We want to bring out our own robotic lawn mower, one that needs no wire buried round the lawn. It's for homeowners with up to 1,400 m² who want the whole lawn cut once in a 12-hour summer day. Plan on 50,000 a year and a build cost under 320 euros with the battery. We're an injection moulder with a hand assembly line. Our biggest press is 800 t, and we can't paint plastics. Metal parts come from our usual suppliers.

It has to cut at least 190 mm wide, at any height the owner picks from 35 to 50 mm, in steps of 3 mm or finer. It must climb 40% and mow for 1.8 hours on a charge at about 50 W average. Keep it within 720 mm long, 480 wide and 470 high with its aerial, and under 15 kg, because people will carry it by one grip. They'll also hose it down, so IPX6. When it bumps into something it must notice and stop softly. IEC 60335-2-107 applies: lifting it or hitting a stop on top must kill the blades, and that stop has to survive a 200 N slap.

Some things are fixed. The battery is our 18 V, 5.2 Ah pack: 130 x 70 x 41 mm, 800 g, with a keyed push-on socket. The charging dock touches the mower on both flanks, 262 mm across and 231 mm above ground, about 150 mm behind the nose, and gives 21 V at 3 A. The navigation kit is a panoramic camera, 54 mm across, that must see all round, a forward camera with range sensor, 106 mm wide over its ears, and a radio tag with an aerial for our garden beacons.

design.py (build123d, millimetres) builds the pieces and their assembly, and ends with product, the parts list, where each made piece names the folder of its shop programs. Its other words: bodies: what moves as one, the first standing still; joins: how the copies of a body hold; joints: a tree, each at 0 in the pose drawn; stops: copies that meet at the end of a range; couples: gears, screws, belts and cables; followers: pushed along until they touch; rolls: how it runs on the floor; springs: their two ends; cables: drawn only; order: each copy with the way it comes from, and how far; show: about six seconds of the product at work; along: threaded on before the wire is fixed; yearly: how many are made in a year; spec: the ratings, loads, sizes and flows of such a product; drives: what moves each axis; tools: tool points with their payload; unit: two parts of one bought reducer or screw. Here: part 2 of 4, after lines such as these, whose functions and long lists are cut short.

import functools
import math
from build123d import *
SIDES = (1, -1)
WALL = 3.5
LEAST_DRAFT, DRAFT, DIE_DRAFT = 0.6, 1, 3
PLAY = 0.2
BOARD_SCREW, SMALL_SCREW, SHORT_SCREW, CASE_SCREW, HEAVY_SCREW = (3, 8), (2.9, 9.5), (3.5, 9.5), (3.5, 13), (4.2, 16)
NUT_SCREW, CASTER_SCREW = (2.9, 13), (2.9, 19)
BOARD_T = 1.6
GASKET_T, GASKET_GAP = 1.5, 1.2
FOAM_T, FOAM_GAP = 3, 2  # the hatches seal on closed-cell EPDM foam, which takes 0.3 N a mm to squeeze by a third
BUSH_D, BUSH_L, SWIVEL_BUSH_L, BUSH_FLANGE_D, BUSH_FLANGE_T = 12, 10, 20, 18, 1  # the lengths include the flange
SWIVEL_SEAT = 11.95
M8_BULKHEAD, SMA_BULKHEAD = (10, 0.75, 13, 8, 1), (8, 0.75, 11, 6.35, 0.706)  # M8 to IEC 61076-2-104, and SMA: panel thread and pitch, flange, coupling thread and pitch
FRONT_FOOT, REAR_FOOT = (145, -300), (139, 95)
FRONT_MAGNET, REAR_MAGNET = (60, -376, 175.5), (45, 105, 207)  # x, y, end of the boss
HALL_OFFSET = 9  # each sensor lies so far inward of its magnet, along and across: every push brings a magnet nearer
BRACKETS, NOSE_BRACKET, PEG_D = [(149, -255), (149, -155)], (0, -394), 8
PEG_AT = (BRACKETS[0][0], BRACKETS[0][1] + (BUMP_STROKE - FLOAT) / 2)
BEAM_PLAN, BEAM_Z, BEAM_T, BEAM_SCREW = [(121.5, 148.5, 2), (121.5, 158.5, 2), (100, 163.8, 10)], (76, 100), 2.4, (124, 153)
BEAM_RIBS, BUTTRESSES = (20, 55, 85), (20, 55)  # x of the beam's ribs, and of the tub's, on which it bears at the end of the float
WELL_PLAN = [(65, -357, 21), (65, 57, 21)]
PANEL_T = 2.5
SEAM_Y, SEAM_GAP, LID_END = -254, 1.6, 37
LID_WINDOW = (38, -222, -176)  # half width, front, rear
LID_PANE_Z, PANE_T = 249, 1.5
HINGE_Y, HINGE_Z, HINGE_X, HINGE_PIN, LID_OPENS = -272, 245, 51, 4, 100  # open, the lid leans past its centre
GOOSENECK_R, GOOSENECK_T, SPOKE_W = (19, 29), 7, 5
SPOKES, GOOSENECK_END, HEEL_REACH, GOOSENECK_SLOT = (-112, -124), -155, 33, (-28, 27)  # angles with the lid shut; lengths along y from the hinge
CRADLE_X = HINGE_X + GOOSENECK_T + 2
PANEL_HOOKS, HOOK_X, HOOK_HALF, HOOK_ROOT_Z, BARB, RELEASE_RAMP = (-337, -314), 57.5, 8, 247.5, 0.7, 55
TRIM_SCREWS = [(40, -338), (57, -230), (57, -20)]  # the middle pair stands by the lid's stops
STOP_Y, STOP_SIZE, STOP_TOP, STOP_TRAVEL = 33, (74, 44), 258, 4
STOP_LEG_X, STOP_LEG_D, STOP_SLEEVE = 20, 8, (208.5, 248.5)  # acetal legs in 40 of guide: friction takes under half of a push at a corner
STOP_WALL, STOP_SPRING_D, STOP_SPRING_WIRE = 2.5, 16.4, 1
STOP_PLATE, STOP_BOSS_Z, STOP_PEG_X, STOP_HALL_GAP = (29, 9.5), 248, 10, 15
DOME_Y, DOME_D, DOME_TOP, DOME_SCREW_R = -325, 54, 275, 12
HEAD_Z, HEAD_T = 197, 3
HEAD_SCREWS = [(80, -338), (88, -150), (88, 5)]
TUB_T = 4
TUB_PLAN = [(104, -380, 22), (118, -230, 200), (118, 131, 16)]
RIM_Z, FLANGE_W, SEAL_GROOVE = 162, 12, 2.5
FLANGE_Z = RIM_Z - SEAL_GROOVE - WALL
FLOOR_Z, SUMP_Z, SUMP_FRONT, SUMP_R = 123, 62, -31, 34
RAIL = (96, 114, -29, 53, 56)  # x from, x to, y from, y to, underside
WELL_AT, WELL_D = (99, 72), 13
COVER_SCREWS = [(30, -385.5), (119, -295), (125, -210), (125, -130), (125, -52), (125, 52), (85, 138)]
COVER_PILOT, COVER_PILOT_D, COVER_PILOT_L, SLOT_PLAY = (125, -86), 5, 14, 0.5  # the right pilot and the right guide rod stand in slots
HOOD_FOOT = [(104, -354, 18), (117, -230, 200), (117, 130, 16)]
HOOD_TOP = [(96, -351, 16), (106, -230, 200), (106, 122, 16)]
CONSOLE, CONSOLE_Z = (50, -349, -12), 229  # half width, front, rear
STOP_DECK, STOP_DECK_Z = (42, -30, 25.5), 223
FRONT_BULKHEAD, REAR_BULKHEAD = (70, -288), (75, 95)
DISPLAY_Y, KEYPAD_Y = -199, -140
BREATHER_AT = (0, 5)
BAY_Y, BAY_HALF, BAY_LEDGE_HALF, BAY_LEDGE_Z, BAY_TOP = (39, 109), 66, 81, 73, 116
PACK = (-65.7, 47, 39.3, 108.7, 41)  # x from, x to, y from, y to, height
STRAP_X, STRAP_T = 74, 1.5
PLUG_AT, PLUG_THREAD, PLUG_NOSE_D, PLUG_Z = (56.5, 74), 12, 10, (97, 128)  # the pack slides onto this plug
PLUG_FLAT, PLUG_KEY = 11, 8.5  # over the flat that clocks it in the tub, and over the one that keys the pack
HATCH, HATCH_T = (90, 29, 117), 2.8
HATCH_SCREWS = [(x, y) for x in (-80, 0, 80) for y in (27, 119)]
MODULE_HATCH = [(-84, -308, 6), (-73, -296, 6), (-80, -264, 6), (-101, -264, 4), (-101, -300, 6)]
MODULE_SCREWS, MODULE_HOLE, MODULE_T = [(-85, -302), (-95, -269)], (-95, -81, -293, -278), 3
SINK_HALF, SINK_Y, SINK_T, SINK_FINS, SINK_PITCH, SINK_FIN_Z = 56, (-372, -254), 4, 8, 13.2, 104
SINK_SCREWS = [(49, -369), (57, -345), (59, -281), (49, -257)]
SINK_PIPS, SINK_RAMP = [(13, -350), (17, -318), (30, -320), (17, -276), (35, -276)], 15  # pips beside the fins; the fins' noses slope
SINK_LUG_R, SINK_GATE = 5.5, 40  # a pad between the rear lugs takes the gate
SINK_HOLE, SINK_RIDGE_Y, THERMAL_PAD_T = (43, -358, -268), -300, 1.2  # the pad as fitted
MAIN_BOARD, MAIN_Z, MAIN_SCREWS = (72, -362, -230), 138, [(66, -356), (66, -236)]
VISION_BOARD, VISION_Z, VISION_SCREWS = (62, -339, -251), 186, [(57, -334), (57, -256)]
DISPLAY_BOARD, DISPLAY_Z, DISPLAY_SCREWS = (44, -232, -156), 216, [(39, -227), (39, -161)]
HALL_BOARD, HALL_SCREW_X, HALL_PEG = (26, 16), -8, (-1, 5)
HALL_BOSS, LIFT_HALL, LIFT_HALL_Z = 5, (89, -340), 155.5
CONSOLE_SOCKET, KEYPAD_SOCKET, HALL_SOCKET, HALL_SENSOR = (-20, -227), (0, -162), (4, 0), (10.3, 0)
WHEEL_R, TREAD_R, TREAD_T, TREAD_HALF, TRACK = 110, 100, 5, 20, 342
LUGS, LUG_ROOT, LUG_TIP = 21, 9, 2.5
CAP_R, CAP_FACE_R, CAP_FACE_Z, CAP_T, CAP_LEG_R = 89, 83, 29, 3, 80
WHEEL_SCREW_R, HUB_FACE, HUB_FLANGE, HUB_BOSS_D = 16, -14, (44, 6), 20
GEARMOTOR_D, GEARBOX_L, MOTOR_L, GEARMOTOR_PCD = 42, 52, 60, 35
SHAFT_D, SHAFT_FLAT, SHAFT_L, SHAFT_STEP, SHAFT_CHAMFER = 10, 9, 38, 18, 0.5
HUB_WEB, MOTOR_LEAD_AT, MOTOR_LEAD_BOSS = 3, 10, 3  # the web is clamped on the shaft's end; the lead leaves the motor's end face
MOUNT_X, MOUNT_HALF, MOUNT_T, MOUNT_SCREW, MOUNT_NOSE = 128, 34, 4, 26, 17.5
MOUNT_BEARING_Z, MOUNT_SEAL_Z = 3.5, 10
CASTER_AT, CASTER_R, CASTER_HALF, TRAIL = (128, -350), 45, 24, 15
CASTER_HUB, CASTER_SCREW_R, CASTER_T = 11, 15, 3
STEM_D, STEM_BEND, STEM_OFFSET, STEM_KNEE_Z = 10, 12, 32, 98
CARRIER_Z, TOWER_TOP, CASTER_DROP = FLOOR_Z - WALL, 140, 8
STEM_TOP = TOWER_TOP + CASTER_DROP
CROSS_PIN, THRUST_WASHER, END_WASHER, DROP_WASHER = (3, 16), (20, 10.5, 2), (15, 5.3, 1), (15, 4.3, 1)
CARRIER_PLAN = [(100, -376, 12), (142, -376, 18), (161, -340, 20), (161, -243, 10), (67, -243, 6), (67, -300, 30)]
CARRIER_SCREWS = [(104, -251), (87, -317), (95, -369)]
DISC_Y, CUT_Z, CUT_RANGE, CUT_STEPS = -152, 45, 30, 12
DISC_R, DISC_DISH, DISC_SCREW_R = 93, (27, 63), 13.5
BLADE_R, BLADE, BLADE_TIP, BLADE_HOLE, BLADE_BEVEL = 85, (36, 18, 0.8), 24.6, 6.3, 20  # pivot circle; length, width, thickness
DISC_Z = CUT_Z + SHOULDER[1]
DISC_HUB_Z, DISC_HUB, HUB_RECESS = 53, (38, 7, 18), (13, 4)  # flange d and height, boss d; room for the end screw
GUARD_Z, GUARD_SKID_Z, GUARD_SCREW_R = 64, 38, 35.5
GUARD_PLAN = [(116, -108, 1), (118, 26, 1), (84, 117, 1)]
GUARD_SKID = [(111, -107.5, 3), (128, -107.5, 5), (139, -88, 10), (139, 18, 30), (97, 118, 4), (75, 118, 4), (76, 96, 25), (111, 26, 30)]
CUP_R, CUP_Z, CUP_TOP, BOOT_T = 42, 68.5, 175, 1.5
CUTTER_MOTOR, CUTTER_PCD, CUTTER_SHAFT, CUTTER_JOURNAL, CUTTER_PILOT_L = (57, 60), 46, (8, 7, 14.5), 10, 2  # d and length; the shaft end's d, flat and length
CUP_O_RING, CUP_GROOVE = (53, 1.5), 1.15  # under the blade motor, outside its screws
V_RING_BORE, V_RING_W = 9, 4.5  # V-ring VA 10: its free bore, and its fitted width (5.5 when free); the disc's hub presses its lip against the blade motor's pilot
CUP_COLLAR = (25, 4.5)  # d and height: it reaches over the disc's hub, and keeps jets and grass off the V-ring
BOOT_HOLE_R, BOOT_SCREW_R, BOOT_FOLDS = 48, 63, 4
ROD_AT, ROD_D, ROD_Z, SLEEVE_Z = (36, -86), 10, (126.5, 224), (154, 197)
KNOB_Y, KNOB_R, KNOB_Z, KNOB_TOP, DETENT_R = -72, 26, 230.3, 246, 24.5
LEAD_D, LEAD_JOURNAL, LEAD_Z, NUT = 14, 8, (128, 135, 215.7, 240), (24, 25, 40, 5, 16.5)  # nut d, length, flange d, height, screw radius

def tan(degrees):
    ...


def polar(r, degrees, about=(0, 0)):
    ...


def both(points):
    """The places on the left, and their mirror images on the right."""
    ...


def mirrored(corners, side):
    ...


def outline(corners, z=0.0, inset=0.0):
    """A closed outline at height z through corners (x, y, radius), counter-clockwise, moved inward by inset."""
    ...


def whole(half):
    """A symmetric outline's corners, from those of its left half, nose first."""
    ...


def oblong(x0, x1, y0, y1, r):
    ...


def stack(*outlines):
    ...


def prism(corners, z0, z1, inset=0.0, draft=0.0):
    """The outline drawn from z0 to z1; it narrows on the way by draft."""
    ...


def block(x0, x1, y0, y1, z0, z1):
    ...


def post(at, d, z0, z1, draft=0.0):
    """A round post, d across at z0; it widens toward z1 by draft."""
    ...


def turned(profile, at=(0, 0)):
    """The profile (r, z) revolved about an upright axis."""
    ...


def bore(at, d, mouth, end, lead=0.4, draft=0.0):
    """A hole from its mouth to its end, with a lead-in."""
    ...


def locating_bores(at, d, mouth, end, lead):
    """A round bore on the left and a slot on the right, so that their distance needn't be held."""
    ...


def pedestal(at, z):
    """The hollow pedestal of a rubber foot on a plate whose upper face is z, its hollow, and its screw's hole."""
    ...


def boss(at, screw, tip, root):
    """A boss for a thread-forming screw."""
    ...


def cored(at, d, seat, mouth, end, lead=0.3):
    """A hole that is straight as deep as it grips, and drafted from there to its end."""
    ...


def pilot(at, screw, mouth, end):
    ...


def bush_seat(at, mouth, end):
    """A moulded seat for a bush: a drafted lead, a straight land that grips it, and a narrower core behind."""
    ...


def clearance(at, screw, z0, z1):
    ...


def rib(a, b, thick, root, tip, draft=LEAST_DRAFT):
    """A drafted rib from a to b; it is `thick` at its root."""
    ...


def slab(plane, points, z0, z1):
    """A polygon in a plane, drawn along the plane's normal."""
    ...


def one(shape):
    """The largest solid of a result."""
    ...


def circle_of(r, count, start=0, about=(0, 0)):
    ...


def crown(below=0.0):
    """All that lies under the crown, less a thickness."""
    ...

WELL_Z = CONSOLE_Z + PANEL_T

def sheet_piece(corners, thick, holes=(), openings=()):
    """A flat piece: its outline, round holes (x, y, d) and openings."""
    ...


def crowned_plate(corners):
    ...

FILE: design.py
def make_camera_panel():
    half, front = WELL_PLAN[0][0] - 0.4, WELL_PLAN[0][1] + 0.4
    catch = CONSOLE_Z - 0.1
    with BuildPart() as panel:
        add(crowned_plate(whole([(half, front, 20.6), (half, SEAM_Y - SEAM_GAP / 2, 0.5)])))
        # Four legs on the well's floor, keepers over the lid's pins, and four snap hooks, whose ramps let it be prised off for service  #
        under_it = [rib((s * (HOOK_X - 1), y - HOOK_HALF), (s * (HOOK_X - 1), y + HOOK_HALF), 2.4, 255, catch - 3) for s in SIDES for y in PANEL_HOOKS]
        under_it += [rib((x - 5, y), (x + 5, y), 2, 255, WELL_Z) for x, y in both([(36, -349), (36, -290)])]
        under_it += [rib((s * CRADLE_X, HINGE_Y - 5), (s * CRADLE_X, HINGE_Y + 5), 2.4, 255, HINGE_Z + HINGE_PIN / 2 + PLAY) for s in SIDES]
        add([one(s & crown(PANEL_T / 2)) for s in under_it])
        roots = [rib((s * (HOOK_X - 0.4), y - HOOK_HALF - 0.4), (s * (HOOK_X - 0.4), y + HOOK_HALF + 0.4), 2.6, 255, HOOK_ROOT_Z) for s in SIDES for y in PANEL_HOOKS]
        add([one(s & crown(PANEL_T * 0.6)) for s in roots])
        barb = [(x, catch - (x - 0.15) / tan(RELEASE_RAMP)) for x in (-0.5, BARB)] + [(BARB, catch - 0.9), (-0.5, catch - 2.9)]
        add([slab(Plane.XZ, [(s * (HOOK_X + x), z) for x, z in barb], 0.5 - y - HOOK_HALF, HOOK_HALF - y - 0.5) for s in SIDES for y in PANEL_HOOKS])
        add(post((0, DOME_Y), DOME_D + 0.6, 240, 260), mode=Mode.SUBTRACT)
    return panel.part


def gooseneck_draft(side):
    return slab(Plane.XZ, [(side * (HINGE_X - 1), 205), (side * (HINGE_X + 0.6), 205), (side * HINGE_X, 252), (side * (HINGE_X - 1), 252)], -HINGE_Y - 35, 35 - HINGE_Y)


def gooseneck(side):
    """The arm that carries the lid round the camera panel's edge, and its pin. Its heel stops under the trim's floor and presses the pin into its cradle."""
    (inner, outer), hinge, floor = GOOSENECK_R, (HINGE_Y, HINGE_Z), CONSOLE_Z - HINGE_Z - 0.05
    heel = [Vector(*p).rotate(Axis.Z, -LID_OPENS) + Vector(*hinge) for p in ((inner + 2, floor), polar(outer - 0.5, GOOSENECK_END + LID_OPENS + 2), (HEEL_REACH, floor - 4), (HEEL_REACH, floor))]
    with BuildPart() as arm:
        with BuildSketch(Plane.YZ.offset(side * HINGE_X)):
            with Locations(hinge):
                Circle(outer)
                Circle(inner, mode=Mode.SUBTRACT)
            Polygon(hinge, polar(45, GOOSENECK_END, hinge), (HINGE_Y - 40, HINGE_Z - 40), (HINGE_Y + 40, HINGE_Z - 40), (HINGE_Y + 40, HINGE_Z + 5), (HINGE_Y + 10, HINGE_Z + 5), align=None, mode=Mode.INTERSECT)
            Polygon(*heel, align=None)
            for angle in SPOKES:
                with Locations(polar((inner + 1) / 2, angle, hinge)):
                    SlotCenterToCenter(inner + 1, SPOKE_W, rotation=angle)
        extrude(amount=side * GOOSENECK_T)
        with BuildSketch(Plane.YZ.offset(side * (HINGE_X + GOOSENECK_T))):
            with Locations(hinge):
                Circle(HINGE_PIN / 2)
        extrude(amount=side * 4)
        with BuildSketch(Plane.YZ.offset(side * (HINGE_X + GOOSENECK_T))):
            SlotArc(Edge.make_three_point_arc(*(polar((inner + outer) / 2, angle, hinge) for angle in (GOOSENECK_END + 12, -70, 0))), 4)
        extrude(amount=-side * 3, mode=Mode.SUBTRACT)
        add(gooseneck_draft(side), mode=Mode.SUBTRACT)
    return arm.part


def make_lid():
    half, front = WELL_PLAN[0][0] - 0.6, SEAM_Y + SEAM_GAP / 2
    notch, (w, y0, y1) = STOP_SIZE[0] / 2 + 1.5, LID_WINDOW
    plan = whole([(half, front, 0.5), (half, LID_END, 19), (notch, LID_END, 3), (notch, STOP_Y - STOP_SIZE[1] / 2 - 1.5, 10)])
    window = oblong(-w, w, y0, y1, 5)
    with BuildPart() as lid:
        add(crowned_plate(plan))
        under_it = [prism(window, 256, LID_PANE_Z, -3.2, DRAFT)] + [rib((s * (HINGE_X + 0.8), front + 4), (s * (HINGE_X + 0.8), LID_END - 16), 2.2, 256, 236) for s in SIDES]
        under_it += [rib((s * 44, LID_END - 11), (s * 56, LID_END - 11), 2, 256, WELL_Z) for s in SIDES]
        add([one(s & crown(PANEL_T / 2)) for s in under_it])
        add([gooseneck(s) for s in SIDES])
        add(prism(window, LID_PANE_Z - 1, 258, 2.4, -22), mode=Mode.SUBTRACT)
    return lid.part


def stop_body(depth):
    w, h = STOP_SIZE
    plan, low = oblong(-w / 2, w / 2, -h / 2, h / 2, 9), WELL_Z + STOP_TRAVEL
    return stack(outline(plan, low - depth, depth), outline(plan, STOP_TOP - 2 - depth / 2, 0.6 + depth), outline(plan, STOP_TOP - depth, 3 + depth / 2))


STOP_PLATE_Z = STOP_TOP - 2 * STOP_WALL


def make_stop_button():
    with BuildPart() as button:
        add(stop_body(0))
        add(stop_body(STOP_WALL), mode=Mode.SUBTRACT)
        add([boss((0, 0), SMALL_SCREW, STOP_BOSS_Z, STOP_TOP - 1)] + [post(p, 2.3, STOP_PLATE_Z, STOP_TOP - 1, DRAFT) for p in both([(STOP_PEG_X, 0)])])
        add(pilot((0, 0), SMALL_SCREW, STOP_BOSS_Z, STOP_TOP - 2), mode=Mode.SUBTRACT)
    return button.part


def stop_socket():
    """The room for the button's boss in its carrier."""
    return post((0, 0), 6.3, STOP_BOSS_Z, STOP_TOP, DRAFT)

def make_stop_carrier():
    """The acetal plate under the button, with the two legs that guide it. It bears the springs only: the button's own rim lands on the trim."""
    (w, h), low, top, legs = STOP_PLATE, STOP_SLEEVE[0], STOP_TOP - STOP_WALL, both([(STOP_LEG_X, 0)])
    with BuildPart() as carrier:
        add(prism(oblong(-w, w, -h, h, 6), STOP_PLATE_Z, top))
        add([post(p, STOP_LEG_D, low, top - 1, LEAST_DRAFT) for p in legs] + [post((0, 0), 10.4, STOP_BOSS_Z - STOP_WALL, top - 1, DRAFT)])
        holes = [s for p in legs for s in (post(p, 5.2, top + 1, low + 13, -LEAST_DRAFT), cored(p, 0.8 * CASE_SCREW[0], 7, low, low + 11))]
        holes += [stop_socket(), clearance((0, 0), SMALL_SCREW, STOP_BOSS_Z - 4, top)] + [post(p, 2.6, STOP_PLATE_Z - 1, top + 1) for p in both([(STOP_PEG_X, 0)])]
        add(holes, mode=Mode.SUBTRACT)
    return carrier.part


def ring(outside, inside, high, z=0.0):
    with BuildPart() as part:
        with BuildSketch(Plane.XY.offset(z)):
            Circle(outside / 2)
            if inside:
                Circle(inside / 2, mode=Mode.SUBTRACT)
        extrude(amount=high)
    return part.part


STOP_SPRING_L = STOP_PLATE_Z - WELL_Z


def make_stop_spring():
    return ring(STOP_SPRING_D, STOP_SPRING_D - 2 * STOP_SPRING_WIRE, STOP_SPRING_L)


def d_shape(d, flat, z0, z1, draft=0.0):
    """A shaft with a flat toward +x; it widens toward z1 by draft."""
    x = flat - d / 2
    return one(post((0, 0), d, z0, z1, draft) - slab(Plane.XZ, [(x, z0), (d, z0), (d, z1), (x + abs(z1 - z0) * tan(draft), z1)], -d, d))


BALL_D, NOTCH_DEPTH = 5, 2.1  # notches of 90 deg


def make_knob():
    t, seat = 2.4, LEAD_Z[3]
    with BuildPart() as knob:
        with BuildSketch(Plane.XZ):
            Polygon((2.2, seat + 2), (4.6, seat + 2), (4.8, KNOB_TOP), (KNOB_R - 2, KNOB_TOP), (KNOB_R - 0.4, KNOB_TOP - 1.6), (KNOB_R, KNOB_Z + 3.6), (KNOB_R, KNOB_Z), (KNOB_R - 3.2, KNOB_Z),
                    (KNOB_R - 3.5, KNOB_TOP - t), (7, KNOB_TOP - t), (6.7, CONSOLE_Z + 0.3), (2.2, CONSOLE_Z + 0.3), align=None)
        revolve(axis=Axis.Z)
        add([turned([(0, KNOB_Z), (1.3, KNOB_Z), (1.3, KNOB_Z + 3), (1, KNOB_TOP - 2), (0, KNOB_TOP - 2)], p) for p in circle_of(KNOB_R - 0.5, CUT_STEPS, 15)])
        add(d_shape(LEAD_JOURNAL + 0.05, LEAD_JOURNAL - 0.95, seat, CONSOLE_Z, LEAST_DRAFT), mode=Mode.SUBTRACT)
        notch = slab(Plane.YZ, [(-2 * NOTCH_DEPTH, KNOB_Z - NOTCH_DEPTH), (2 * NOTCH_DEPTH, KNOB_Z - NOTCH_DEPTH), (0, KNOB_Z + NOTCH_DEPTH)], KNOB_R - 5, KNOB_R + 2)
        add([notch.rotate(Axis.Z, 360 * k / CUT_STEPS) for k in range(CUT_STEPS)], mode=Mode.SUBTRACT)
        add(block(-0.6, 0.6, 3 - KNOB_R, -9, KNOB_TOP - 0.5, KNOB_TOP + 1), mode=Mode.SUBTRACT)  # the pointer
    return knob.part


# ---------------------------------------------------------------- sealed body
AXLE = Plane((0, 0, WHEEL_R), x_dir=(0, 1, 0), z_dir=(1, 0, 0))  # on the rear axle, looking to the left
MOUNT_BOLTS = [(a * MOUNT_SCREW, b * MOUNT_SCREW) for a in SIDES for b in SIDES]
BOOT_SCREWS = circle_of(BOOT_SCREW_R, 6, 0, (0, DISC_Y))
TUB_FLOOR = FLOOR_Z + TUB_T
HOOD_Z, SEAT_ROOT = HEAD_Z - WALL, 115.5

# The four bump boards and the four Hall boards: x, y, the face that carries them, and their turn about z  #
BUMP_HALLS = [(s * (x - HALL_OFFSET - HALL_SENSOR[0]), y - math.copysign(HALL_OFFSET, y), face, 90 - 90 * s) for (x, y, _), face in ((FRONT_MAGNET, RIM_Z), (REAR_MAGNET, HOOD_Z)) for s in SIDES]
STOP_HALLS = [(s * STOP_LEG_X, STOP_Y - STOP_HALL_GAP - HALL_SENSOR[0], STOP_DECK_Z - WALL, 90) for s in SIDES]
COVER_HALLS = [Location((x, y, z - HALL_BOSS), (0, 0, turn)) * Rotation(180, 0, 0) for x, y, z, turn in BUMP_HALLS + STOP_HALLS]
TUB_HALLS = [Location((s * LIFT_HALL[0], LIFT_HALL[1], LIFT_HALL_Z), (0, 0, 90 - 90 * s)) for s in SIDES]


def spot(place, x, y, z=0.0):
    return tuple((place * Location((x, y, z))).position)


def hall_seats(places, root):
    """A screw boss and a peg for each Hall board, and the bosses' holes. root: how far they reach from the board."""
    posts = [boss((HALL_SCREW_X, 0), BOARD_SCREW, 0, -root), post(HALL_PEG, 4, 0, -root, DRAFT), post(HALL_PEG, 2, 0, 2.2)]
    return [s.moved(p) for p in places for s in posts], [pilot((HALL_SCREW_X, 0), BOARD_SCREW, 0, -7.1).moved(p) for p in places]


def tub_body(depth):
    """The tub as a solid, at a depth under its outer face."""
    front, low, r = SUMP_FRONT + depth, SUMP_Z + depth, SUMP_R - depth
    side_view = [(front - 0.6, FLOOR_Z + depth, 0.5), (front + 0.4, low, r), (200, low, 1), (200, 220, 1), (-450, 220, 1), (-450, FLOOR_Z + depth, 1)]
    top = RIM_Z + depth
    body = prism(whole(TUB_PLAN), top, 50, depth - depth * tan(DRAFT), DRAFT) & Plane.YZ * prism(side_view, -150, 150)
    x0, x1, y0, y1, z = RAIL
    body = one(one(body).fuse(*(prism(mirrored(oblong(x0, x1, y0, y1, 4), s), 100, z + depth, depth, LEAST_DRAFT) for s in SIDES)))
    ledge = prism(oblong(-BAY_LEDGE_HALF, BAY_LEDGE_HALF, *BAY_Y, 6), 55, BAY_LEDGE_Z + depth, -depth - 1, DRAFT)
    pocket = prism(oblong(-BAY_HALF, BAY_HALF, *BAY_Y, 6), 55, BAY_TOP + depth, -depth - 1, DRAFT)
    return one(body.cut(one(ledge.fuse(pocket)), *(post(p, WELL_D + 2 * depth, 55, 80 + depth, -DRAFT) for p in both([WELL_AT]))))


def motor_seat():
    """The ribbed flange that carries a wheel motor, its bore and its screw holes; a slide draws them."""
    root, r = SEAT_ROOT, MOUNT_SCREW
    solids = [post((0, 0), 52, MOUNT_X, root, DRAFT)] + [boss(p, HEAVY_SCREW, MOUNT_X, root) for p in MOUNT_BOLTS]
    solids += [rib((a * r, -r), (a * r, r), 2.6, root, MOUNT_X - 4) for a in (1.1, -1.1)] + [rib((-r, a * r), (r, a * r), 2.6, root, MOUNT_X - 4) for a in (1.1, -1.1)]
    solids += [rib((x * 0.66, y * 0.66), (x * 0.93, y * 0.93), 2.6, root, MOUNT_X - 4.5) for x, y in MOUNT_BOLTS]
    return solids, [bore((0, 0), GEARMOTOR_D + 2.2, MOUNT_X, 111, 0.4, DRAFT)] + [pilot(p, HEAVY_SCREW, MOUNT_X, root) for p in MOUNT_BOLTS]


def on_axle(solids):
    return [(AXLE * s).rotate(Axis.Z, turn) for s in solids for turn in (0, 180)]


def make_tub():
    plan, top = whole(TUB_PLAN), FLANGE_Z + WALL
    inside = TUB_FLOOR - 1
    seat, seat_holes = motor_seat()
    with BuildPart() as tub:
        add(tub_body(0))
        add(prism(plan, FLANGE_Z, top, -FLANGE_W))
        add([prism(mirrored([(REAR_FOOT[0] + 8, REAR_FOOT[1] - 8, 7.5), (REAR_FOOT[0] + 8, REAR_FOOT[1] + 8, 7.5), (122, REAR_FOOT[1] + 14, 1), (122, REAR_FOOT[1] - 14, 1)], s), FLANGE_Z, top) for s in SIDES])
        add(prism(plan, top - 1, RIM_Z, -2.9))
        add(tub_body(TUB_T), mode=Mode.SUBTRACT)
        add(one(prism(plan, top, RIM_Z + 1, -1.4) - prism(plan, top, RIM_Z + 1, 2)), mode=Mode.SUBTRACT)  # the seal's groove
        add(on_axle(seat))
        # Screw bosses, seats and ribs  #
        raised = [post(p, 7.5, RIM_Z, FLANGE_Z + 1) for p in both(COVER_SCREWS)] + [boss(p, CASE_SCREW, RIM_Z - 15, FLANGE_Z + 1) for p in both(COVER_SCREWS)]
        upward = [(p, CASE_SCREW, FLOOR_Z, 12) for p in BOOT_SCREWS] + [(p, CASE_SCREW, FLOOR_Z, 11) for p in MODULE_SCREWS]
        upward += [(p, CASE_SCREW, FLOOR_Z, 9) for p in both(SINK_SCREWS)]
        upward += [(p, HEAVY_SCREW, FLOOR_Z, 14.5) for p in both(CARRIER_SCREWS)] + [(p, CASE_SCREW, SUMP_Z, 11) for p in HATCH_SCREWS]
        upward += [((s * STRAP_X, sum(BAY_Y) / 2), SHORT_SCREW, BAY_LEDGE_Z, 9.5) for s in SIDES]
        raised += [boss(p, screw, z + deep + 2, z + TUB_T - 1) for p, screw, z, deep in upward]
        raised += [boss(p, SMALL_SCREW, MAIN_Z, inside) for p in both(MAIN_SCREWS)]
        raised += [post(p, 15, SLEEVE_Z[0] - BUSH_FLANGE_T - CUT_RANGE / 2, inside, DRAFT) for p in both([ROD_AT])] + [post((0, KNOB_Y), 15, LEAD_Z[1] - 0.3, inside, DRAFT)]
        raised += [rib((-112, y), (112, y), 2.4, inside, TUB_FLOOR + 8) for y in (-222, -50)] + [rib((x, -220.5), (x, -51.5), 2.4, inside, TUB_FLOOR + 7) for x in (-78, 78)]
        raised += [rib((x, -376), (x, -390.5), 2.2, FLANGE_Z + 1, FLOOR_Z + 10) for x in (-70, 0, 70)]
        raised += [rib((x, y), (x, y + 38), 2.4, SUMP_Z + TUB_T - 1, SUMP_Z + 20) for x, y in both([(22, -4), (66, -4)])]
        raised += [rib((s * 105, y), (s * 115, y), 2.4, inside, RIM_Z - 4) for s in SIDES for y in (-190, -160, -100, -70)]
        raised += [rib((PACK[1] + 0.3, y), (BAY_HALF + 2, y), 2.4, BAY_TOP + 1, BAY_TOP - 16) for y in (BAY_Y[0] + 12, BAY_Y[1] - 12)]  # they locate the battery
        raised += [rib((x, y - 5), (x, y + 5), 2.8, inside, RIM_Z + 6) for x, y in both([(54, -185), (54, -115)])]  # they keep the cables off the motor cup
        hall_posts, hall_holes = hall_seats(TUB_HALLS, LIFT_HALL_Z - inside)
        raised += [post(p, 9, RIM_Z, FLANGE_Z + 1) for p in both([COVER_PILOT])]
        feet = [pedestal(p, top) for p in both([REAR_FOOT])]
        # Ribs under the nose, and buttresses at the tail
        raised += [rib((s * a[0], a[1]), (s * b[0], b[1]), 2.4, FLOOR_Z + 1, FLOOR_Z - 4) for a, b in (((82, -377), (82, -348)), ((65, -351), (82, -351)), ((58, -376), (82, -376))) for s in SIDES]
        raised += [one(post(p, 8, FLOOR_Z - 4, FLOOR_Z + 1, DRAFT) - post(p, 4, FLOOR_Z - 5, FLOOR_Z + 2, -DRAFT)) for p in both([(64, -322)])]
        tail = TUB_PLAN[-1][1]
        raised += [rib((s * x, tail - 3.4), (s * x, tail + FLANGE_W - 0.1), 3.4, FLANGE_Z + 1, BEAM_Z[0] - 4) for x in BUTTRESSES for s in SIDES]
        add(raised + hall_posts + [foot[0] for foot in feet])
        holes = [pilot(p, CASE_SCREW, RIM_Z, RIM_Z - 12.5) for p in both(COVER_SCREWS)] + [pilot(p, screw, z, z + deep) for p, screw, z, deep in upward]
        holes += [pilot(p, SMALL_SCREW, MAIN_Z, TUB_FLOOR) for p in both(MAIN_SCREWS)] + [s for foot in feet for s in foot[1:]]
        holes += locating_bores(COVER_PILOT, COVER_PILOT_D + 0.1, RIM_Z, FLANGE_Z - 1, 0.6) + [post(spot(p, HALL_SCREW_X, 0), 3.6, FLOOR_Z - 1, LIFT_HALL_Z - 10, -LEAST_DRAFT) for p in TUB_HALLS]
        holes += locating_bores(ROD_AT, ROD_D + 0.1, SLEEVE_Z[0] - BUSH_FLANGE_T - CUT_RANGE / 2, ROD_Z[0], 0.6) + [bore((0, KNOB_Y), LEAD_JOURNAL + 0.2, LEAD_Z[1] - 0.3, LEAD_Z[0])]
        holes += [prism(o, FLOOR_Z - 1, TUB_FLOOR + 1, 0, DRAFT) for o in (SINK_MOUTH, oblong(*MODULE_HOLE, 3))]
        holes += [post((0, DISC_Y), 2 * BOOT_HOLE_R, FLOOR_Z - 1, TUB_FLOOR + 1, DRAFT), d_shape(PLUG_THREAD + 0.2, PLUG_FLAT + 0.2, BAY_TOP - 1, BAY_TOP + TUB_T + 1).moved(Location(PLUG_AT))]
        add(holes + hall_holes + on_axle(seat_holes), mode=Mode.SUBTRACT)
    return tub.part


def frame_strip(plan, outer, inner, high):
    with BuildPart() as strip:
        with BuildSketch():
            add(Face(outline(plan, 0, outer)))
            add(Face(outline(plan, 0, inner)), mode=Mode.SUBTRACT)
        extrude(amount=high)
    return strip.part


def make_rim_seal():
    return frame_strip(whole(TUB_PLAN), -0.8, 1.4, SEAL_GROOVE + 0.6)  # squeezed by a fifth


def hood_body(depth):
    """The cover's raised part as a solid, at a depth under its outer face."""
    low = RIM_Z - (1 if depth else -1)
    hood = stack(outline(whole(HOOD_FOOT), low, depth), outline(whole(HOOD_TOP), HEAD_Z - depth, depth))
    decks = [prism(oblong(-w, w, y0, y1, 8), HEAD_Z - 5, z - depth, depth, 1.5) for (w, y0, y1), z in ((CONSOLE, CONSOLE_Z), (STOP_DECK, STOP_DECK_Z))]
    return one(hood.fuse(*decks))


DOME_SCREWS = circle_of(DOME_SCREW_R, 3, 90, (0, DOME_Y))
BULKHEADS = list(zip(both([FRONT_BULKHEAD, REAR_BULKHEAD]), (M8_BULKHEAD, M8_BULKHEAD, SMA_BULKHEAD, M8_BULKHEAD)))  # speaker, camera, antenna, rain studs


def make_top_cover():
    roof = CONSOLE_Z - WALL
    rod_stop = SLEEVE_Z[1] + BUSH_FLANGE_T + CUT_RANGE / 2
    with BuildPart() as cover:
        add([prism(whole(TUB_PLAN), RIM_Z, RIM_Z + WALL, -FLANGE_W), hood_body(0)])
        add(hood_body(WALL), mode=Mode.SUBTRACT)
        inboard, outboard = both(TRIM_SCREWS[:1]), both(TRIM_SCREWS[1:])
        posts = [boss(p, CASE_SCREW, CONSOLE_Z - 14, roof + 1) for p in inboard] + [boss(p, CASE_SCREW, CONSOLE_Z, HEAD_Z - 1) for p in outboard]
        r, tip = COVER_PILOT_D / 2, RIM_Z - COVER_PILOT_L
        posts += [turned([(0, tip), (r - 1.2, tip), (r - 0.12, tip + 2.5), (r, RIM_Z), (r, RIM_Z + 1), (0, RIM_Z + 1)], p) for p in both([COVER_PILOT])]
        posts += [boss(p, CASE_SCREW, HEAD_Z - 14, HOOD_Z + 1) for p in both(HEAD_SCREWS)]
        posts += [boss(p, SMALL_SCREW, VISION_Z, HOOD_Z + 1) for p in both(VISION_SCREWS)] + [boss(p, SMALL_SCREW, DISPLAY_Z + BOARD_T, roof + 1) for p in both(DISPLAY_SCREWS)]
        posts += [post(p, 15, rod_stop, roof + 1, DRAFT) for p in both([ROD_AT])]
        posts += [post((0, KNOB_Y), 15, LEAD_Z[2] + 0.3, roof + 1, DRAFT), post((0, KNOB_Y + DETENT_R), 11, CONSOLE_Z - 8.5, roof + 1, DRAFT)]
        hall_posts, hall_holes = hall_seats(COVER_HALLS, HALL_BOSS + 1)
        add(posts + hall_posts)
        holes = [pilot(p, CASE_SCREW, CONSOLE_Z, CONSOLE_Z - 12) for p in inboard] + [pilot(p, CASE_SCREW, CONSOLE_Z, HEAD_Z) for p in outboard]
        holes += [pilot(p, CASE_SCREW, HEAD_Z, HEAD_Z - 12) for p in both(HEAD_SCREWS)]
        holes += [pilot(p, SMALL_SCREW, VISION_Z, HOOD_Z + 1) for p in both(VISION_SCREWS)] + [pilot(p, SMALL_SCREW, DISPLAY_Z + BOARD_T, roof + 0.8) for p in both(DISPLAY_SCREWS)]
        holes += locating_bores(ROD_AT, ROD_D + 0.1, rod_stop, ROD_Z[1] + 0.5, 1)
        holes += [bore((0, KNOB_Y), LEAD_JOURNAL + 0.2, LEAD_Z[2] + 0.3, CONSOLE_Z, 1), post((0, KNOB_Y), LEAD_JOURNAL + 2.4, CONSOLE_Z - 1.7, CONSOLE_Z)]
        holes += [bore((0, KNOB_Y + DETENT_R), 6.1, CONSOLE_Z, CONSOLE_Z - 6.3, 0.2)]
        holes += [clearance(p, CASE_SCREW, RIM_Z - 1, RIM_Z + WALL + 1) for p in both(COVER_SCREWS)] + [bulkhead_barrel(size, PLAY, HOOD_Z - 1, HEAD_Z + 1).moved(Location(p)) for p, size in BULKHEADS]
        holes += [post(p, 3.4, roof - 1, CONSOLE_Z + 1) for p in DOME_SCREWS] + [post((0, DOME_Y), 10, roof - 1, CONSOLE_Z + 1), post(BREATHER_AT, 5, STOP_DECK_Z - 4, STOP_DECK_Z + 1)]
        holes += [prism(o, roof - 1, CONSOLE_Z + 1) for o in (oblong(-31, 31, DISPLAY_Y - 17, DISPLAY_Y + 17, 2), oblong(-7, 7, KEYPAD_Y - 2, KEYPAD_Y + 2, 1))]
        nose = TUB_PLAN[0][1] - FLANGE_W
        holes += [slab(Plane.YZ, [(nose - 0.1, RIM_Z - 0.1), (nose + 2, RIM_Z - 0.1), (nose + 2, RIM_Z + 2.2), (nose + 3.2, RIM_Z + WALL + 0.1), (nose - 0.1, RIM_Z + WALL + 0.1)], -120, 120)]  # room for the liner in a bump
        tick = block(-0.5, 0.5, -KNOB_R - 7, -KNOB_R - 2.5, CONSOLE_Z - 0.4, CONSOLE_Z + 1)
        holes += [tick.rotate(Axis.Z, 360 * k / CUT_STEPS).moved(Location((0, KNOB_Y, 0))) for k in range(CUT_STEPS)]
        add(holes + hall_holes, mode=Mode.SUBTRACT)
    return cover.part


def lugged(corners, lugs, r, thick, draft):
    """A plate with a round lug about each of its screws; it narrows downward."""
    return one(prism(corners, thick, 0, 0, draft).fuse(*(post(p, 2 * r, thick, 0, -draft) for p in lugs)))


def lip(opening, z, thick, high=3.5):
    """A lip that enters an opening, and holds its gasket in place."""
    return one(prism(opening, z - 0.5, z + high, 0.25, 2) - prism(opening, z - 1, z + high + 0.5, 0.3 + thick, -17.5 / high))


HATCH_PLAN = oblong(-HATCH[0], HATCH[0], *HATCH[1:], 10)
BAY_MOUTH = oblong(-BAY_LEDGE_HALF - 0.9, BAY_LEDGE_HALF + 0.9, BAY_Y[0] - 0.9, BAY_Y[1] + 0.9, 6.9)
SINK_MOUTH = oblong(-SINK_HOLE[0], SINK_HOLE[0], *SINK_HOLE[1:], 6)


def make_battery_hatch():
    with BuildPart() as hatch:
        add(lugged(HATCH_PLAN, HATCH_SCREWS, 6, HATCH_T, LEAST_DRAFT))
        add([post(p, 8, HATCH_T - 1, HATCH_T + FOAM_GAP) for p in HATCH_SCREWS])  # they set the gasket's squeeze
        add([lip(BAY_MOUTH, HATCH_T, 2.2, 7)] + [rib((x, BAY_Y[0] + 0.5), (x, BAY_Y[1] - 0.5), 2, HATCH_T - 1, HATCH_T + 6) for x in (-50, -17, 17, 50)])
        add([clearance(p, CASE_SCREW, -1, 6) for p in HATCH_SCREWS], mode=Mode.SUBTRACT)
        add([block(x - 11, x + 11, y - 1, y + 1, -1, 0.8) for x in (-39, 39) for y in (HATCH[1] + 3, HATCH[2] - 3)], mode=Mode.SUBTRACT)
    return hatch.part


HATCH_GASKET = (oblong(-88, 88, 32, 114.5, 8), FOAM_T, (), [BAY_MOUTH])
SINK_GASKET = (oblong(-51.5, 51.5, -364.5, -261.5, 8), GASKET_T, (), [SINK_MOUTH])
MODULE_GASKET = (oblong(MODULE_HOLE[0] - 3.5, MODULE_HOLE[1] + 3.5, MODULE_HOLE[2] - 3.5, MODULE_HOLE[3] + 3.5, 6), FOAM_T, (), [oblong(*MODULE_HOLE, 3)])
STRAP = (oblong(-STRAP_X - 5.5, STRAP_X + 5.5, -10, 10, 3), STRAP_T, [(s * STRAP_X, 0, 4) for s in SIDES])


def make_hatch_gasket():
    return sheet_piece(*HATCH_GASKET)


def make_sink_gasket():
    return sheet_piece(*SINK_GASKET)


def make_module_gasket():
    return sheet_piece(*MODULE_GASKET)


def make_battery_strap():
    return sheet_piece(*STRAP)


def make_module_hatch():
    with BuildPart() as hatch:
        add(prism(MODULE_HATCH, 0, MODULE_T))
        add([post(p, 6.6, 1, MODULE_T + FOAM_GAP) for p in MODULE_SCREWS] + [lip(oblong(*MODULE_HOLE, 3), MODULE_T, 2)])
        add([clearance(p, CASE_SCREW, -1, 6) for p in MODULE_SCREWS], mode=Mode.SUBTRACT)
    return hatch.part


SINK_Z = FLOOR_Z - GASKET_GAP - SINK_T
SINK_TOP = MAIN_Z - THERMAL_PAD_T


def make_heat_sink():
    plate = SINK_Z + SINK_T
    with BuildPart() as sink:
        with Locations((0, 0, SINK_Z)):
            add(lugged(oblong(-SINK_HALF, SINK_HALF, *SINK_Y, 4), both(SINK_SCREWS), SINK_LUG_R, SINK_T, DIE_DRAFT))
        add(prism(oblong(-SINK_GATE / 2, SINK_GATE / 2, SINK_Y[1] - 3, SINK_SCREWS[-1][1] + SINK_LUG_R, 1), plate, plate - 2.4, 0, LEAST_DRAFT))
        add([lip(SINK_MOUTH, plate, 2.4)] + [post(p, 8, plate - 1, FLOOR_Z, -5) for p in both(SINK_SCREWS)])
        for k in range(SINK_FINS):
            x = SINK_PITCH * (k - (SINK_FINS - 1) / 2)
            add(prism(oblong(x - 1.9, x + 1.9, SINK_Y[0] + 10, SINK_Y[1] - 10, 1.6), SINK_Z + 0.5, SINK_FIN_Z, 0, 3))
        nose = SINK_Y[0] + 10
        add(slab(Plane.YZ, [(nose - 1, SINK_Z - 1), (nose + SINK_RAMP, SINK_FIN_Z - 0.5), (nose - 1, SINK_FIN_Z - 0.5)], -SINK_HALF, SINK_HALF), mode=Mode.SUBTRACT)
        add([post(p, 5.6, SINK_Z + 0.5, SINK_Z - 2, -10) for p in both(SINK_PIPS)])
        add(prism(oblong(-37.5, 37.5, SINK_RIDGE_Y - 3.3, SINK_RIDGE_Y + 3.3, 3), plate - 0.5, SINK_TOP, 0, 2.5))  # it carries the thermal pad, under the motor bridges
        add([post(p, 3.8, SINK_Z - 0.5, FLOOR_Z + 1, 4) for p in both(SINK_SCREWS)], mode=Mode.SUBTRACT)
    return sink.part


def board_shape(size, screws):
    """Outline and holes of a board, about its own middle."""
    half, y0, y1 = size
    return oblong(-half, half, (y0 - y1) / 2, (y1 - y0) / 2, 2), BOARD_T, [(x, y - (y0 + y1) / 2, 3.2) for x, y in both(screws)]


HALL_SHAPE = (oblong(-HALL_BOARD[0] / 2, HALL_BOARD[0] / 2, -HALL_BOARD[1] / 2, HALL_BOARD[1] / 2, 1), BOARD_T, [(HALL_SCREW_X, 0, 3.2), (*HALL_PEG, 2.2)])


def make_main_board():
    return sheet_piece(*board_shape(MAIN_BOARD, MAIN_SCREWS))


def make_vision_board():
    return sheet_piece(*board_shape(VISION_BOARD, VISION_SCREWS))


def make_display_board():
    return sheet_piece(*board_shape(DISPLAY_BOARD, DISPLAY_SCREWS))


def make_hall_board():
    return sheet_piece(*HALL_SHAPE)


def make_bump_board():
    return sheet_piece(*HALL_SHAPE)


# ---------------------------------------------------------------- drive wheels; each piece's z runs outward along the axle
GEARBOX_BOLTS = circle_of(GEARMOTOR_PCD / 2, 4)
WHEEL_BOLTS = circle_of(WHEEL_SCREW_R, 3, 180)
HUB_LOW, HUB_SEAT = MOUNT_X + SHAFT_STEP + 1 - TRACK / 2, MOUNT_X + SHAFT_L - TRACK / 2
HUB_HIGH, HUB_HOLE, D_FIT = HUB_SEAT + HUB_WEB, 5.3, 0.06
RIM_R = TREAD_R - TREAD_T
CAP_LEGS = 4
MOUNT_BORE, MOUNT_THROAT = 22, 20.1  # H7 seat of a 6900 bearing and a 10 x 22 seal; pilot of the gearbox


def motor_mount(machined):
    """The mount as it is cast, or with its bores and screw holes."""
    with BuildPart() as mount:
        add(prism(oblong(-MOUNT_HALF, MOUNT_HALF, -MOUNT_HALF, MOUNT_HALF, 8), 0, MOUNT_T, 0, DRAFT))
        add([post((0, 0), 26.6, MOUNT_NOSE, MOUNT_T - 1, 2), turned([(26.4, -2.5), (28.2, -2.5), (28.4, 0.5), (26.15, 0.5)])])  # nose, and the pilot round the tub's flange
        add(turned([(22.65, -1), (25.45, -1), (25.25, 1.55), (22.85, 1.55)]), mode=Mode.SUBTRACT)  # the O-ring's groove
        if machined:
            add([bore((0, 0), MOUNT_BORE, MOUNT_NOSE, MOUNT_BEARING_Z), post((0, 0), MOUNT_THROAT, -1, MOUNT_BEARING_Z + 1)], mode=Mode.SUBTRACT)
            add([post(p, 4.5, -1, MOUNT_T + 1) for p in GEARBOX_BOLTS + MOUNT_BOLTS], mode=Mode.SUBTRACT)
        else:
            add(post((0, 0), MOUNT_THROAT - 1.2, 0, MOUNT_NOSE, DIE_DRAFT), mode=Mode.SUBTRACT)
    return mount.part


def make_motor_mount():
    return motor_mount(True)

def wheel_hub(hole):
    d, high = HUB_FLANGE
    with BuildPart() as hub:
        add([post((0, 0), d, HUB_FACE - high, HUB_FACE), post((0, 0), HUB_BOSS_D, HUB_LOW, HUB_HIGH)])
        add([d_shape(SHAFT_D + D_FIT, SHAFT_FLAT + D_FIT, HUB_LOW - 1, HUB_SEAT), post((0, 0), HUB_HOLE, HUB_LOW, HUB_HIGH + 1)] + [post(p, hole, HUB_LOW, HUB_HIGH) for p in WHEEL_BOLTS if hole], mode=Mode.SUBTRACT)
    return hub.part


def make_wheel_hub():
    return wheel_hub(4)


def wheel_web(depth):
    """The web's section from the axis to the rim, at a depth from its inboard face."""
    return [(0, HUB_FACE + depth), (24 + depth / 2, HUB_FACE + depth), (31 + depth / 2, depth - TREAD_HALF)]


def make_wheel():
    h, lean = TREAD_HALF, TREAD_HALF * tan(DRAFT)
    with BuildPart() as wheel:
        with BuildSketch(Plane.XZ):
            Polygon(*wheel_web(0), (RIM_R - lean, -h), (RIM_R, 0), (RIM_R - lean, h), (RIM_R - 2.8, h), (RIM_R - 3.5, WALL - h), *wheel_web(WALL)[::-1], align=None)
        revolve(axis=Axis.Z)
        spoke = rib((33, 0), (RIM_R - 2.4, 0), 2.6, 2 - h, h - 0.2)
        add([spoke.rotate(Axis.Z, 15 + 30 * k) for k in range(12)])
        slot = prism(oblong(CAP_LEG_R - 4, CAP_LEG_R + 0.15, -6, 6, 0.5), -h - 1, 4 - h)
        add([slot.rotate(Axis.Z, 360 * k / CAP_LEGS) for k in range(CAP_LEGS)], mode=Mode.SUBTRACT)
        add([bore((0, 0), HUB_BOSS_D + PLAY, HUB_FACE, HUB_FACE + 4)] + [post(p, 4.5, HUB_FACE - 1, HUB_FACE + 4) for p in WHEEL_BOLTS], mode=Mode.SUBTRACT)
    return wheel.part


def make_tread():
    h, lean = TREAD_HALF, TREAD_HALF * tan(DRAFT)
    tooth = lambda z, less: Wire.make_polygon([(TREAD_R - 1.5, less - LUG_ROOT / 2, z), (WHEEL_R - less, less - LUG_TIP / 2, z), (WHEEL_R - less, LUG_TIP / 2 - less, z), (TREAD_R - 1.5, LUG_ROOT / 2 - less, z)])
    with BuildPart() as tread:
        with BuildSketch(Plane.XZ):
            Polygon((RIM_R - lean, -h), (TREAD_R - lean, -h), (TREAD_R, 0), (TREAD_R - lean, h), (RIM_R - lean, h), (RIM_R, 0), align=None)
        revolve(axis=Axis.Z)
        for side, start in ((1, -90), (-1, 90)):
            lug = stack(tooth(0, 0), tooth(side * (h - 1), 0.25))
            add([lug.rotate(Axis.Z, start + 360 * k / LUGS) for k in range(LUGS)])
    return tread.part


def make_hub_cap():
    h, t, rim = TREAD_HALF, CAP_T, RIM_R - 3
    catch = -h - 0.1
    with BuildPart() as cap:
        with BuildSketch(Plane.XZ):
            with BuildLine():
                face = ThreePointArc((0, CAP_FACE_Z), (CAP_FACE_R / 2, CAP_FACE_Z - 0.3), (CAP_FACE_R, CAP_FACE_Z - 1.2))
                back = ThreePointArc((0, CAP_FACE_Z - t), (CAP_FACE_R / 2, CAP_FACE_Z - t - 0.3), (CAP_FACE_R - 1, CAP_FACE_Z - t - 1.2))
                Polyline(face @ 1, (CAP_R, h + 1.6), (rim, h + 1.4), (rim, h - 0.2), (CAP_R - 1.5, h - 0.2), back @ 1)
                Line(face @ 0, back @ 0)
            make_face()
        revolve(axis=Axis.Z)
        leg = rib((CAP_LEG_R - 1, -5), (CAP_LEG_R - 1, 5), 2.8, CAP_FACE_Z - t, catch - 3)
        barb = slab(Plane.XZ, [(CAP_LEG_R - 0.6, catch), (CAP_LEG_R + BARB, catch), (CAP_LEG_R + BARB, catch - 0.6), (CAP_LEG_R - 0.6, catch - 2.9)], -4, 4)
        root = rib((CAP_LEG_R - 0.5, -5.3), (CAP_LEG_R - 0.5, 5.3), 2.8, CAP_FACE_Z - t - 0.2, h - 0.2)
        add([s.rotate(Axis.Z, 360 * k / CAP_LEGS) for k in range(CAP_LEGS) for s in (leg, root, barb)])
        add(prism(oblong(-76, -1, -2.6, 2.6, 2.3), CAP_FACE_Z - 1.7, CAP_FACE_Z + 1, 0, -25), mode=Mode.SUBTRACT)
    return cap.part


# ---------------------------------------------------------------- casters
def caster_carrier(side, reamed=True):
    """The carrier as it is moulded, or with its bush's seat reamed."""
    x, y = at = side * CASTER_AT[0], CASTER_AT[1]
    plan = mirrored(CARRIER_PLAN, side)
    flip = lambda p: (side * p[0], p[1])
    with BuildPart() as carrier:
        add(prism(plan, FLOOR_Z, CARRIER_Z, 0, LEAST_DRAFT))
        foot, *foot_holes = pedestal(flip(FRONT_FOOT), FLOOR_Z)
        add([foot, rib(flip((129, FRONT_FOOT[1])), flip((157.5, FRONT_FOOT[1])), 2.2, FLOOR_Z - 1, FLOOR_Z + 7)])
        add([post(at, 18, TOWER_TOP, FLOOR_Z - 1, DRAFT), post(flip(PEG_AT), PEG_D, CARRIER_Z - 12, CARRIER_Z + 1, LEAST_DRAFT)])
        add([rib(polar(7.5, a, at), polar(19, a, at), 2.2, FLOOR_Z - 1, TOWER_TOP - 6) for a in (90, 270, 90 - 90 * side)])
        add([rib(flip(a), flip(b), 2.4, FLOOR_Z - 1, FLOOR_Z + 8) for a, b in (((158, -335), (158, -264)), ((128, -333), (128, -246)))])
        add([rib(flip(a), flip(b), 2.4, CARRIER_Z + 1, CARRIER_Z - 6) for a, b in (((70, -302), (89, -345)), ((92, -331), (158, -319)), ((108, -372), (108, -262)))])
        seat = bore(at, SWIVEL_SEAT, CARRIER_Z, TOWER_TOP) if reamed else post(at, BUSH_D - 0.6, CARRIER_Z, TOWER_TOP, -LEAST_DRAFT)
        holes = [seat, *foot_holes]
        holes += [clearance(flip(p), HEAVY_SCREW, CARRIER_Z - 1, FLOOR_Z + 1) for p in CARRIER_SCREWS] + [post(flip(PEG_AT), 4, CARRIER_Z - 10, FLOOR_Z + 1, DRAFT)]
        add(holes + ([prism(MODULE_HATCH, CARRIER_Z - 0.5, FLOOR_Z + 1, -0.6, 2)] if side < 0 else []), mode=Mode.SUBTRACT)
    return carrier.part


def make_left_caster_carrier():
    return caster_carrier(1)


def make_right_caster_carrier():
    return caster_carrier(-1)


AXLE_END = CASTER_HUB + BUSH_FLANGE_T + 0.3
AXLE_PIN = CASTER_HUB + BUSH_FLANGE_T + 0.1 + THRUST_WASHER[2] + CROSS_PIN[0] / 2
THRUST_Z = CARRIER_Z - BUSH_FLANGE_T - THRUST_WASHER[2]
STEM_PIN_Z = THRUST_Z - CROSS_PIN[0] / 2
STEM_TAP, STEM_THREADS = 14, (5, 4)  # M5 in the axle, M4 at the top


def stem_corners(side):
    """About the swivel axis: the axle, the leg up beside the wheel, the knee over it and the upright."""
    return [(-side * AXLE_END, TRAIL, CASTER_R), (side * STEM_OFFSET, TRAIL, CASTER_R), (side * STEM_OFFSET, 0, STEM_KNEE_Z), (0, 0, STEM_KNEE_Z), (0, 0, STEM_TOP)]


def stem_pins(side):
    return [(side * AXLE_PIN, TRAIL, CASTER_R), (0, 0, STEM_PIN_Z)]


def caster_stem(side):
    corners = stem_corners(side)
    with BuildPart() as stem:
        with BuildLine() as path:
            FilletPolyline(*corners, radius=STEM_BEND)
        with BuildSketch(Plane(corners[0], z_dir=(side, 0, 0))):
            Circle(STEM_D / 2)
        sweep(path=path.wire())
        holes = [(d, STEM_TAP, at, way) for d, at, way in zip(STEM_THREADS, (corners[0], corners[-1]), ((side, 0, 0), (0, 0, -1)))]
        holes += [(CROSS_PIN[0], 12, (x, y - 6, z), (0, 1, 0)) for x, y, z in stem_pins(side)]
        add([Solid.make_cylinder(d / 2, deep, Plane(at, z_dir=way)) for d, deep, at, way in holes], mode=Mode.SUBTRACT)
    return stem.part


def make_left_caster_stem():
    return caster_stem(1)


def make_right_caster_stem():
    return caster_stem(-1)


CASTER_BOLTS = circle_of(CASTER_SCREW_R, 3, 90)


def caster_room():
    """The inside of a caster shell, up to the middle of its wall."""
    r, h, hub = (size - CASTER_T / 2 for size in (CASTER_R, CASTER_HALF, CASTER_HUB))
    return turned([(7, -1), (r + 0.9, -1), (r + 0.6, 2), (r - 0.4, 12), (r - 3.8, h - 2.6), (r - 7, h), (23.4, h), (20.6, hub), (7, hub)])


def caster_half(tapped):
    """One shell of a caster wheel, open toward z = 0; the two meet on a lapped rim."""
    r, h, t, hub = CASTER_R, CASTER_HALF, CASTER_T, CASTER_HUB
    lap = [(r - t, -1.5), (r - 1.7, -1.5), (r - 1.7, 0)] if tapped else [(r - t, 1.7), (r - 1.3, 1.7), (r - 1.3, 0)]
    with BuildPart() as half:
        with BuildSketch(Plane.XZ) as section:
            Polygon((0, hub), (0, 0), (8.4, 0), (8.6, hub - t), (21.6, hub - t), (24.4, h - t), (r - t - 2.4, h - t), (r - t - 0.6, 12), *lap, (r, 0), (r, 2.4), (r - 0.6, 12), (r - 2.8, h), (22.4, h), (19.6, hub), align=None)
            fillet([v for v in section.vertices() if v.X > 35 and v.Y > h - 0.1], 7)
            fillet([v for v in section.vertices() if v.X > 35 and abs(v.Y - h + t) < 0.1], 7 - t)
        revolve(axis=Axis.Z)
        add([boss(p, SMALL_SCREW, 0, hub - 1) for p in CASTER_BOLTS])
        holes = [pilot(p, CASTER_SCREW, 0, hub - 2) for p in CASTER_BOLTS] if tapped else [post(p, 3.2, hub + 1, -1, LEAST_DRAFT) for p in CASTER_BOLTS]
        add(holes + [bush_seat((0, 0), hub, -1)], mode=Mode.SUBTRACT)
    return half.part


def make_outer_caster_shell():
    return caster_half(False)


def make_inner_caster_shell():
    return caster_half(True)


# ---------------------------------------------------------------- cutting unit; each piece stands about the disc's axis
GUARD_BOLTS = circle_of(GUARD_SCREW_R, 4, 45)
CUTTER_BOLTS = circle_of(CUTTER_PCD / 2, 4)
DISC_BOLTS = circle_of(DISC_SCREW_R, 3, -90)
BLADE_PIVOTS = circle_of(BLADE_R, 3, -90)
NUT_AT = (0, KNOB_Y - DISC_Y)
NUT_BOLTS = circle_of(NUT[4], 3, 90, NUT_AT)
SLEEVES = [(x, y - DISC_Y) for x, y in both([ROD_AT])]
MOTOR_Z, DECK_Z = CUP_Z + WALL, CUP_TOP - WALL
V_RING_Z, CUP_COLLAR_Z = MOTOR_Z - CUTTER_PILOT_L - V_RING_W, CUP_Z - CUP_COLLAR[1]
DISC_HUB_H = V_RING_Z - DISC_HUB_Z


def motor_cup(machined):
    """The cup that carries and cools the blade motor: as it is cast, or drilled and reamed."""
    low, high = SLEEVE_Z
    with BuildPart() as cup:
        add([post((0, 0), 2 * CUP_R, CUP_Z, CUP_TOP, LEAST_DRAFT), post((0, 0), CUP_COLLAR[0], CUP_COLLAR_Z, CUP_Z, DIE_DRAFT)])
        fillet(cup.edges().filter_by(GeomType.CIRCLE).sort_by(SortBy.RADIUS)[1], 0.8)  # the collar's root
        add(prism([(42, 0, 1), (47, 60, 40), (47, 80, 12), (16, 103, 14), (-16, 103, 14), (-47, 80, 12), (-47, 60, 40), (-42, 0, 1)], CUP_TOP, DECK_Z, 0, LEAST_DRAFT))
        add([turned([(0, low), (8.2, low), (8.8, CUP_TOP), (8.2, high), (0, high)], p) for p in SLEEVES] + [post(p, 6.5, DECK_Z - 8, DECK_Z + 1, 2) for p in NUT_BOLTS])
        add([rib((x * 0.52, y * 0.52), (x * 0.92, y * 0.92), 3.6, DECK_Z + 1, low + 2, 2) for x, y in SLEEVES])
        add(post((0, 0), 2 * (CUP_R - 4.2), MOTOR_Z, CUP_TOP + 1, DRAFT), mode=Mode.SUBTRACT)
        add([post(p, 7.5, CUP_Z + 13, MOTOR_Z - 1, 2) for p in GUARD_BOLTS])
        add([post((0, 0), 22.3, MOTOR_Z, CUP_COLLAR_Z, -DIE_DRAFT), post(NUT_AT, NUT[0] + 0.5, CUP_TOP, DECK_Z, -DIE_DRAFT)], mode=Mode.SUBTRACT)
        r = sum(CUP_O_RING) / 2
        add(turned([(r - 1.05, MOTOR_Z), (r - 0.97, MOTOR_Z - CUP_GROOVE), (r + 0.97, MOTOR_Z - CUP_GROOVE), (r + 1.05, MOTOR_Z)]), mode=Mode.SUBTRACT)
        if machined:
            holes = [post(p, 3.1, CUP_Z, CUP_Z + 10) for p in GUARD_BOLTS] + [post(p, 4.5, CUP_Z, MOTOR_Z) for p in CUTTER_BOLTS] + [post(p, 2.5, CUP_TOP, DECK_Z - 8) for p in NUT_BOLTS]
            add(holes + [bore(p, BUSH_D, end, CUP_TOP) for p in SLEEVES for end in SLEEVE_Z], mode=Mode.SUBTRACT)
        else:
            add([turned([(0, low), (5.65, low), (4.9, CUP_TOP), (5.65, high), (0, high)], p) for p in SLEEVES], mode=Mode.SUBTRACT)
    return cup.part


def make_motor_cup():
    return motor_cup(True)


BOOT_LOW, BOOT_HIGH = CUP_Z - BOOT_T / 2, FLOOR_Z - BOOT_T / 2


def boot_line():
    """The middle of the bellows' wall, from the cup up to the tub."""
    step = (BOOT_HIGH - BOOT_LOW - 4) / (2 * BOOT_FOLDS)
    folds = [(CUP_R + (2.7 if k % 2 == 0 else 14), BOOT_LOW + 2 + k * step) for k in range(1, 2 * BOOT_FOLDS)]
    corners = [(CUP_R - 13, BOOT_LOW), (CUP_R + 2.2, BOOT_LOW), *folds, (CUP_R + 3.4, BOOT_HIGH - 4), (CUP_R + 7.5, BOOT_HIGH), (BOOT_SCREW_R - 4.5, BOOT_HIGH)]
    with BuildLine() as line:
        FilletPolyline(*corners, radius=BOOT_T)
    return line.wire()


def make_boot():
    line = boot_line()
    with BuildPart() as boot:
        with BuildSketch(Plane.XZ):
            trace(line, BOOT_T)
        revolve(axis=Axis.Z)
        add([post(p, 7, CUP_Z - 3, CUP_Z + 1) for p in GUARD_BOLTS], mode=Mode.SUBTRACT)
    return boot.part


def make_boot_ring():
    clamp = FLOOR_Z - GASKET_GAP
    with BuildPart() as part:
        with BuildSketch(Plane.XZ):
            Polygon((CUP_R + 10, clamp - 2.5), (BOOT_SCREW_R + 5, clamp - 2.5), (BOOT_SCREW_R + 4.9, FLOOR_Z), (BOOT_SCREW_R - 4.1, FLOOR_Z), (BOOT_SCREW_R - 4.2, clamp), (CUP_R + 10, clamp), align=None)
        revolve(axis=Axis.Z)
        add([clearance(p, CASE_SCREW, clamp - 4, FLOOR_Z + 1) for p in circle_of(BOOT_SCREW_R, 6)], mode=Mode.SUBTRACT)
    return part.part


def guard_skids(depth):
    return [prism(mirrored(GUARD_SKID, s), GUARD_Z + WALL + depth, GUARD_SKID_Z + depth, depth - depth * tan(6), 6) for s in SIDES]


def make_guard():
    with BuildPart() as guard:
        add(prism(whole(GUARD_PLAN), GUARD_Z + WALL, GUARD_Z, 0, LEAST_DRAFT))
        add(guard_skids(0) + [rib((-116, -105.5), (116, -105.5), 2.6, GUARD_Z + 1, GUARD_Z - 6)])
        add(guard_skids(WALL), mode=Mode.SUBTRACT)
        add([post(p, 6.6, GUARD_Z + 1, CUP_Z) for p in GUARD_BOLTS] + [turned([(30, GUARD_Z + 1), (41, GUARD_Z + 1), (41, CUP_Z - GASKET_GAP), (30, CUP_Z - GASKET_GAP)])])  # they clamp the boot
        add([post((0, 0), 57, CUP_Z, GUARD_Z - 1, 2)] + [clearance(p, CASE_SCREW, GUARD_Z - 1, CUP_Z + 1) for p in GUARD_BOLTS], mode=Mode.SUBTRACT)
    return guard.part


def disc_section(depth):
    flat, cone = DISC_DISH
    return [(0, DISC_HUB_Z - WALL + depth), (flat, DISC_HUB_Z - WALL + depth), (cone, DISC_Z + depth), (DISC_R, DISC_Z + depth)]
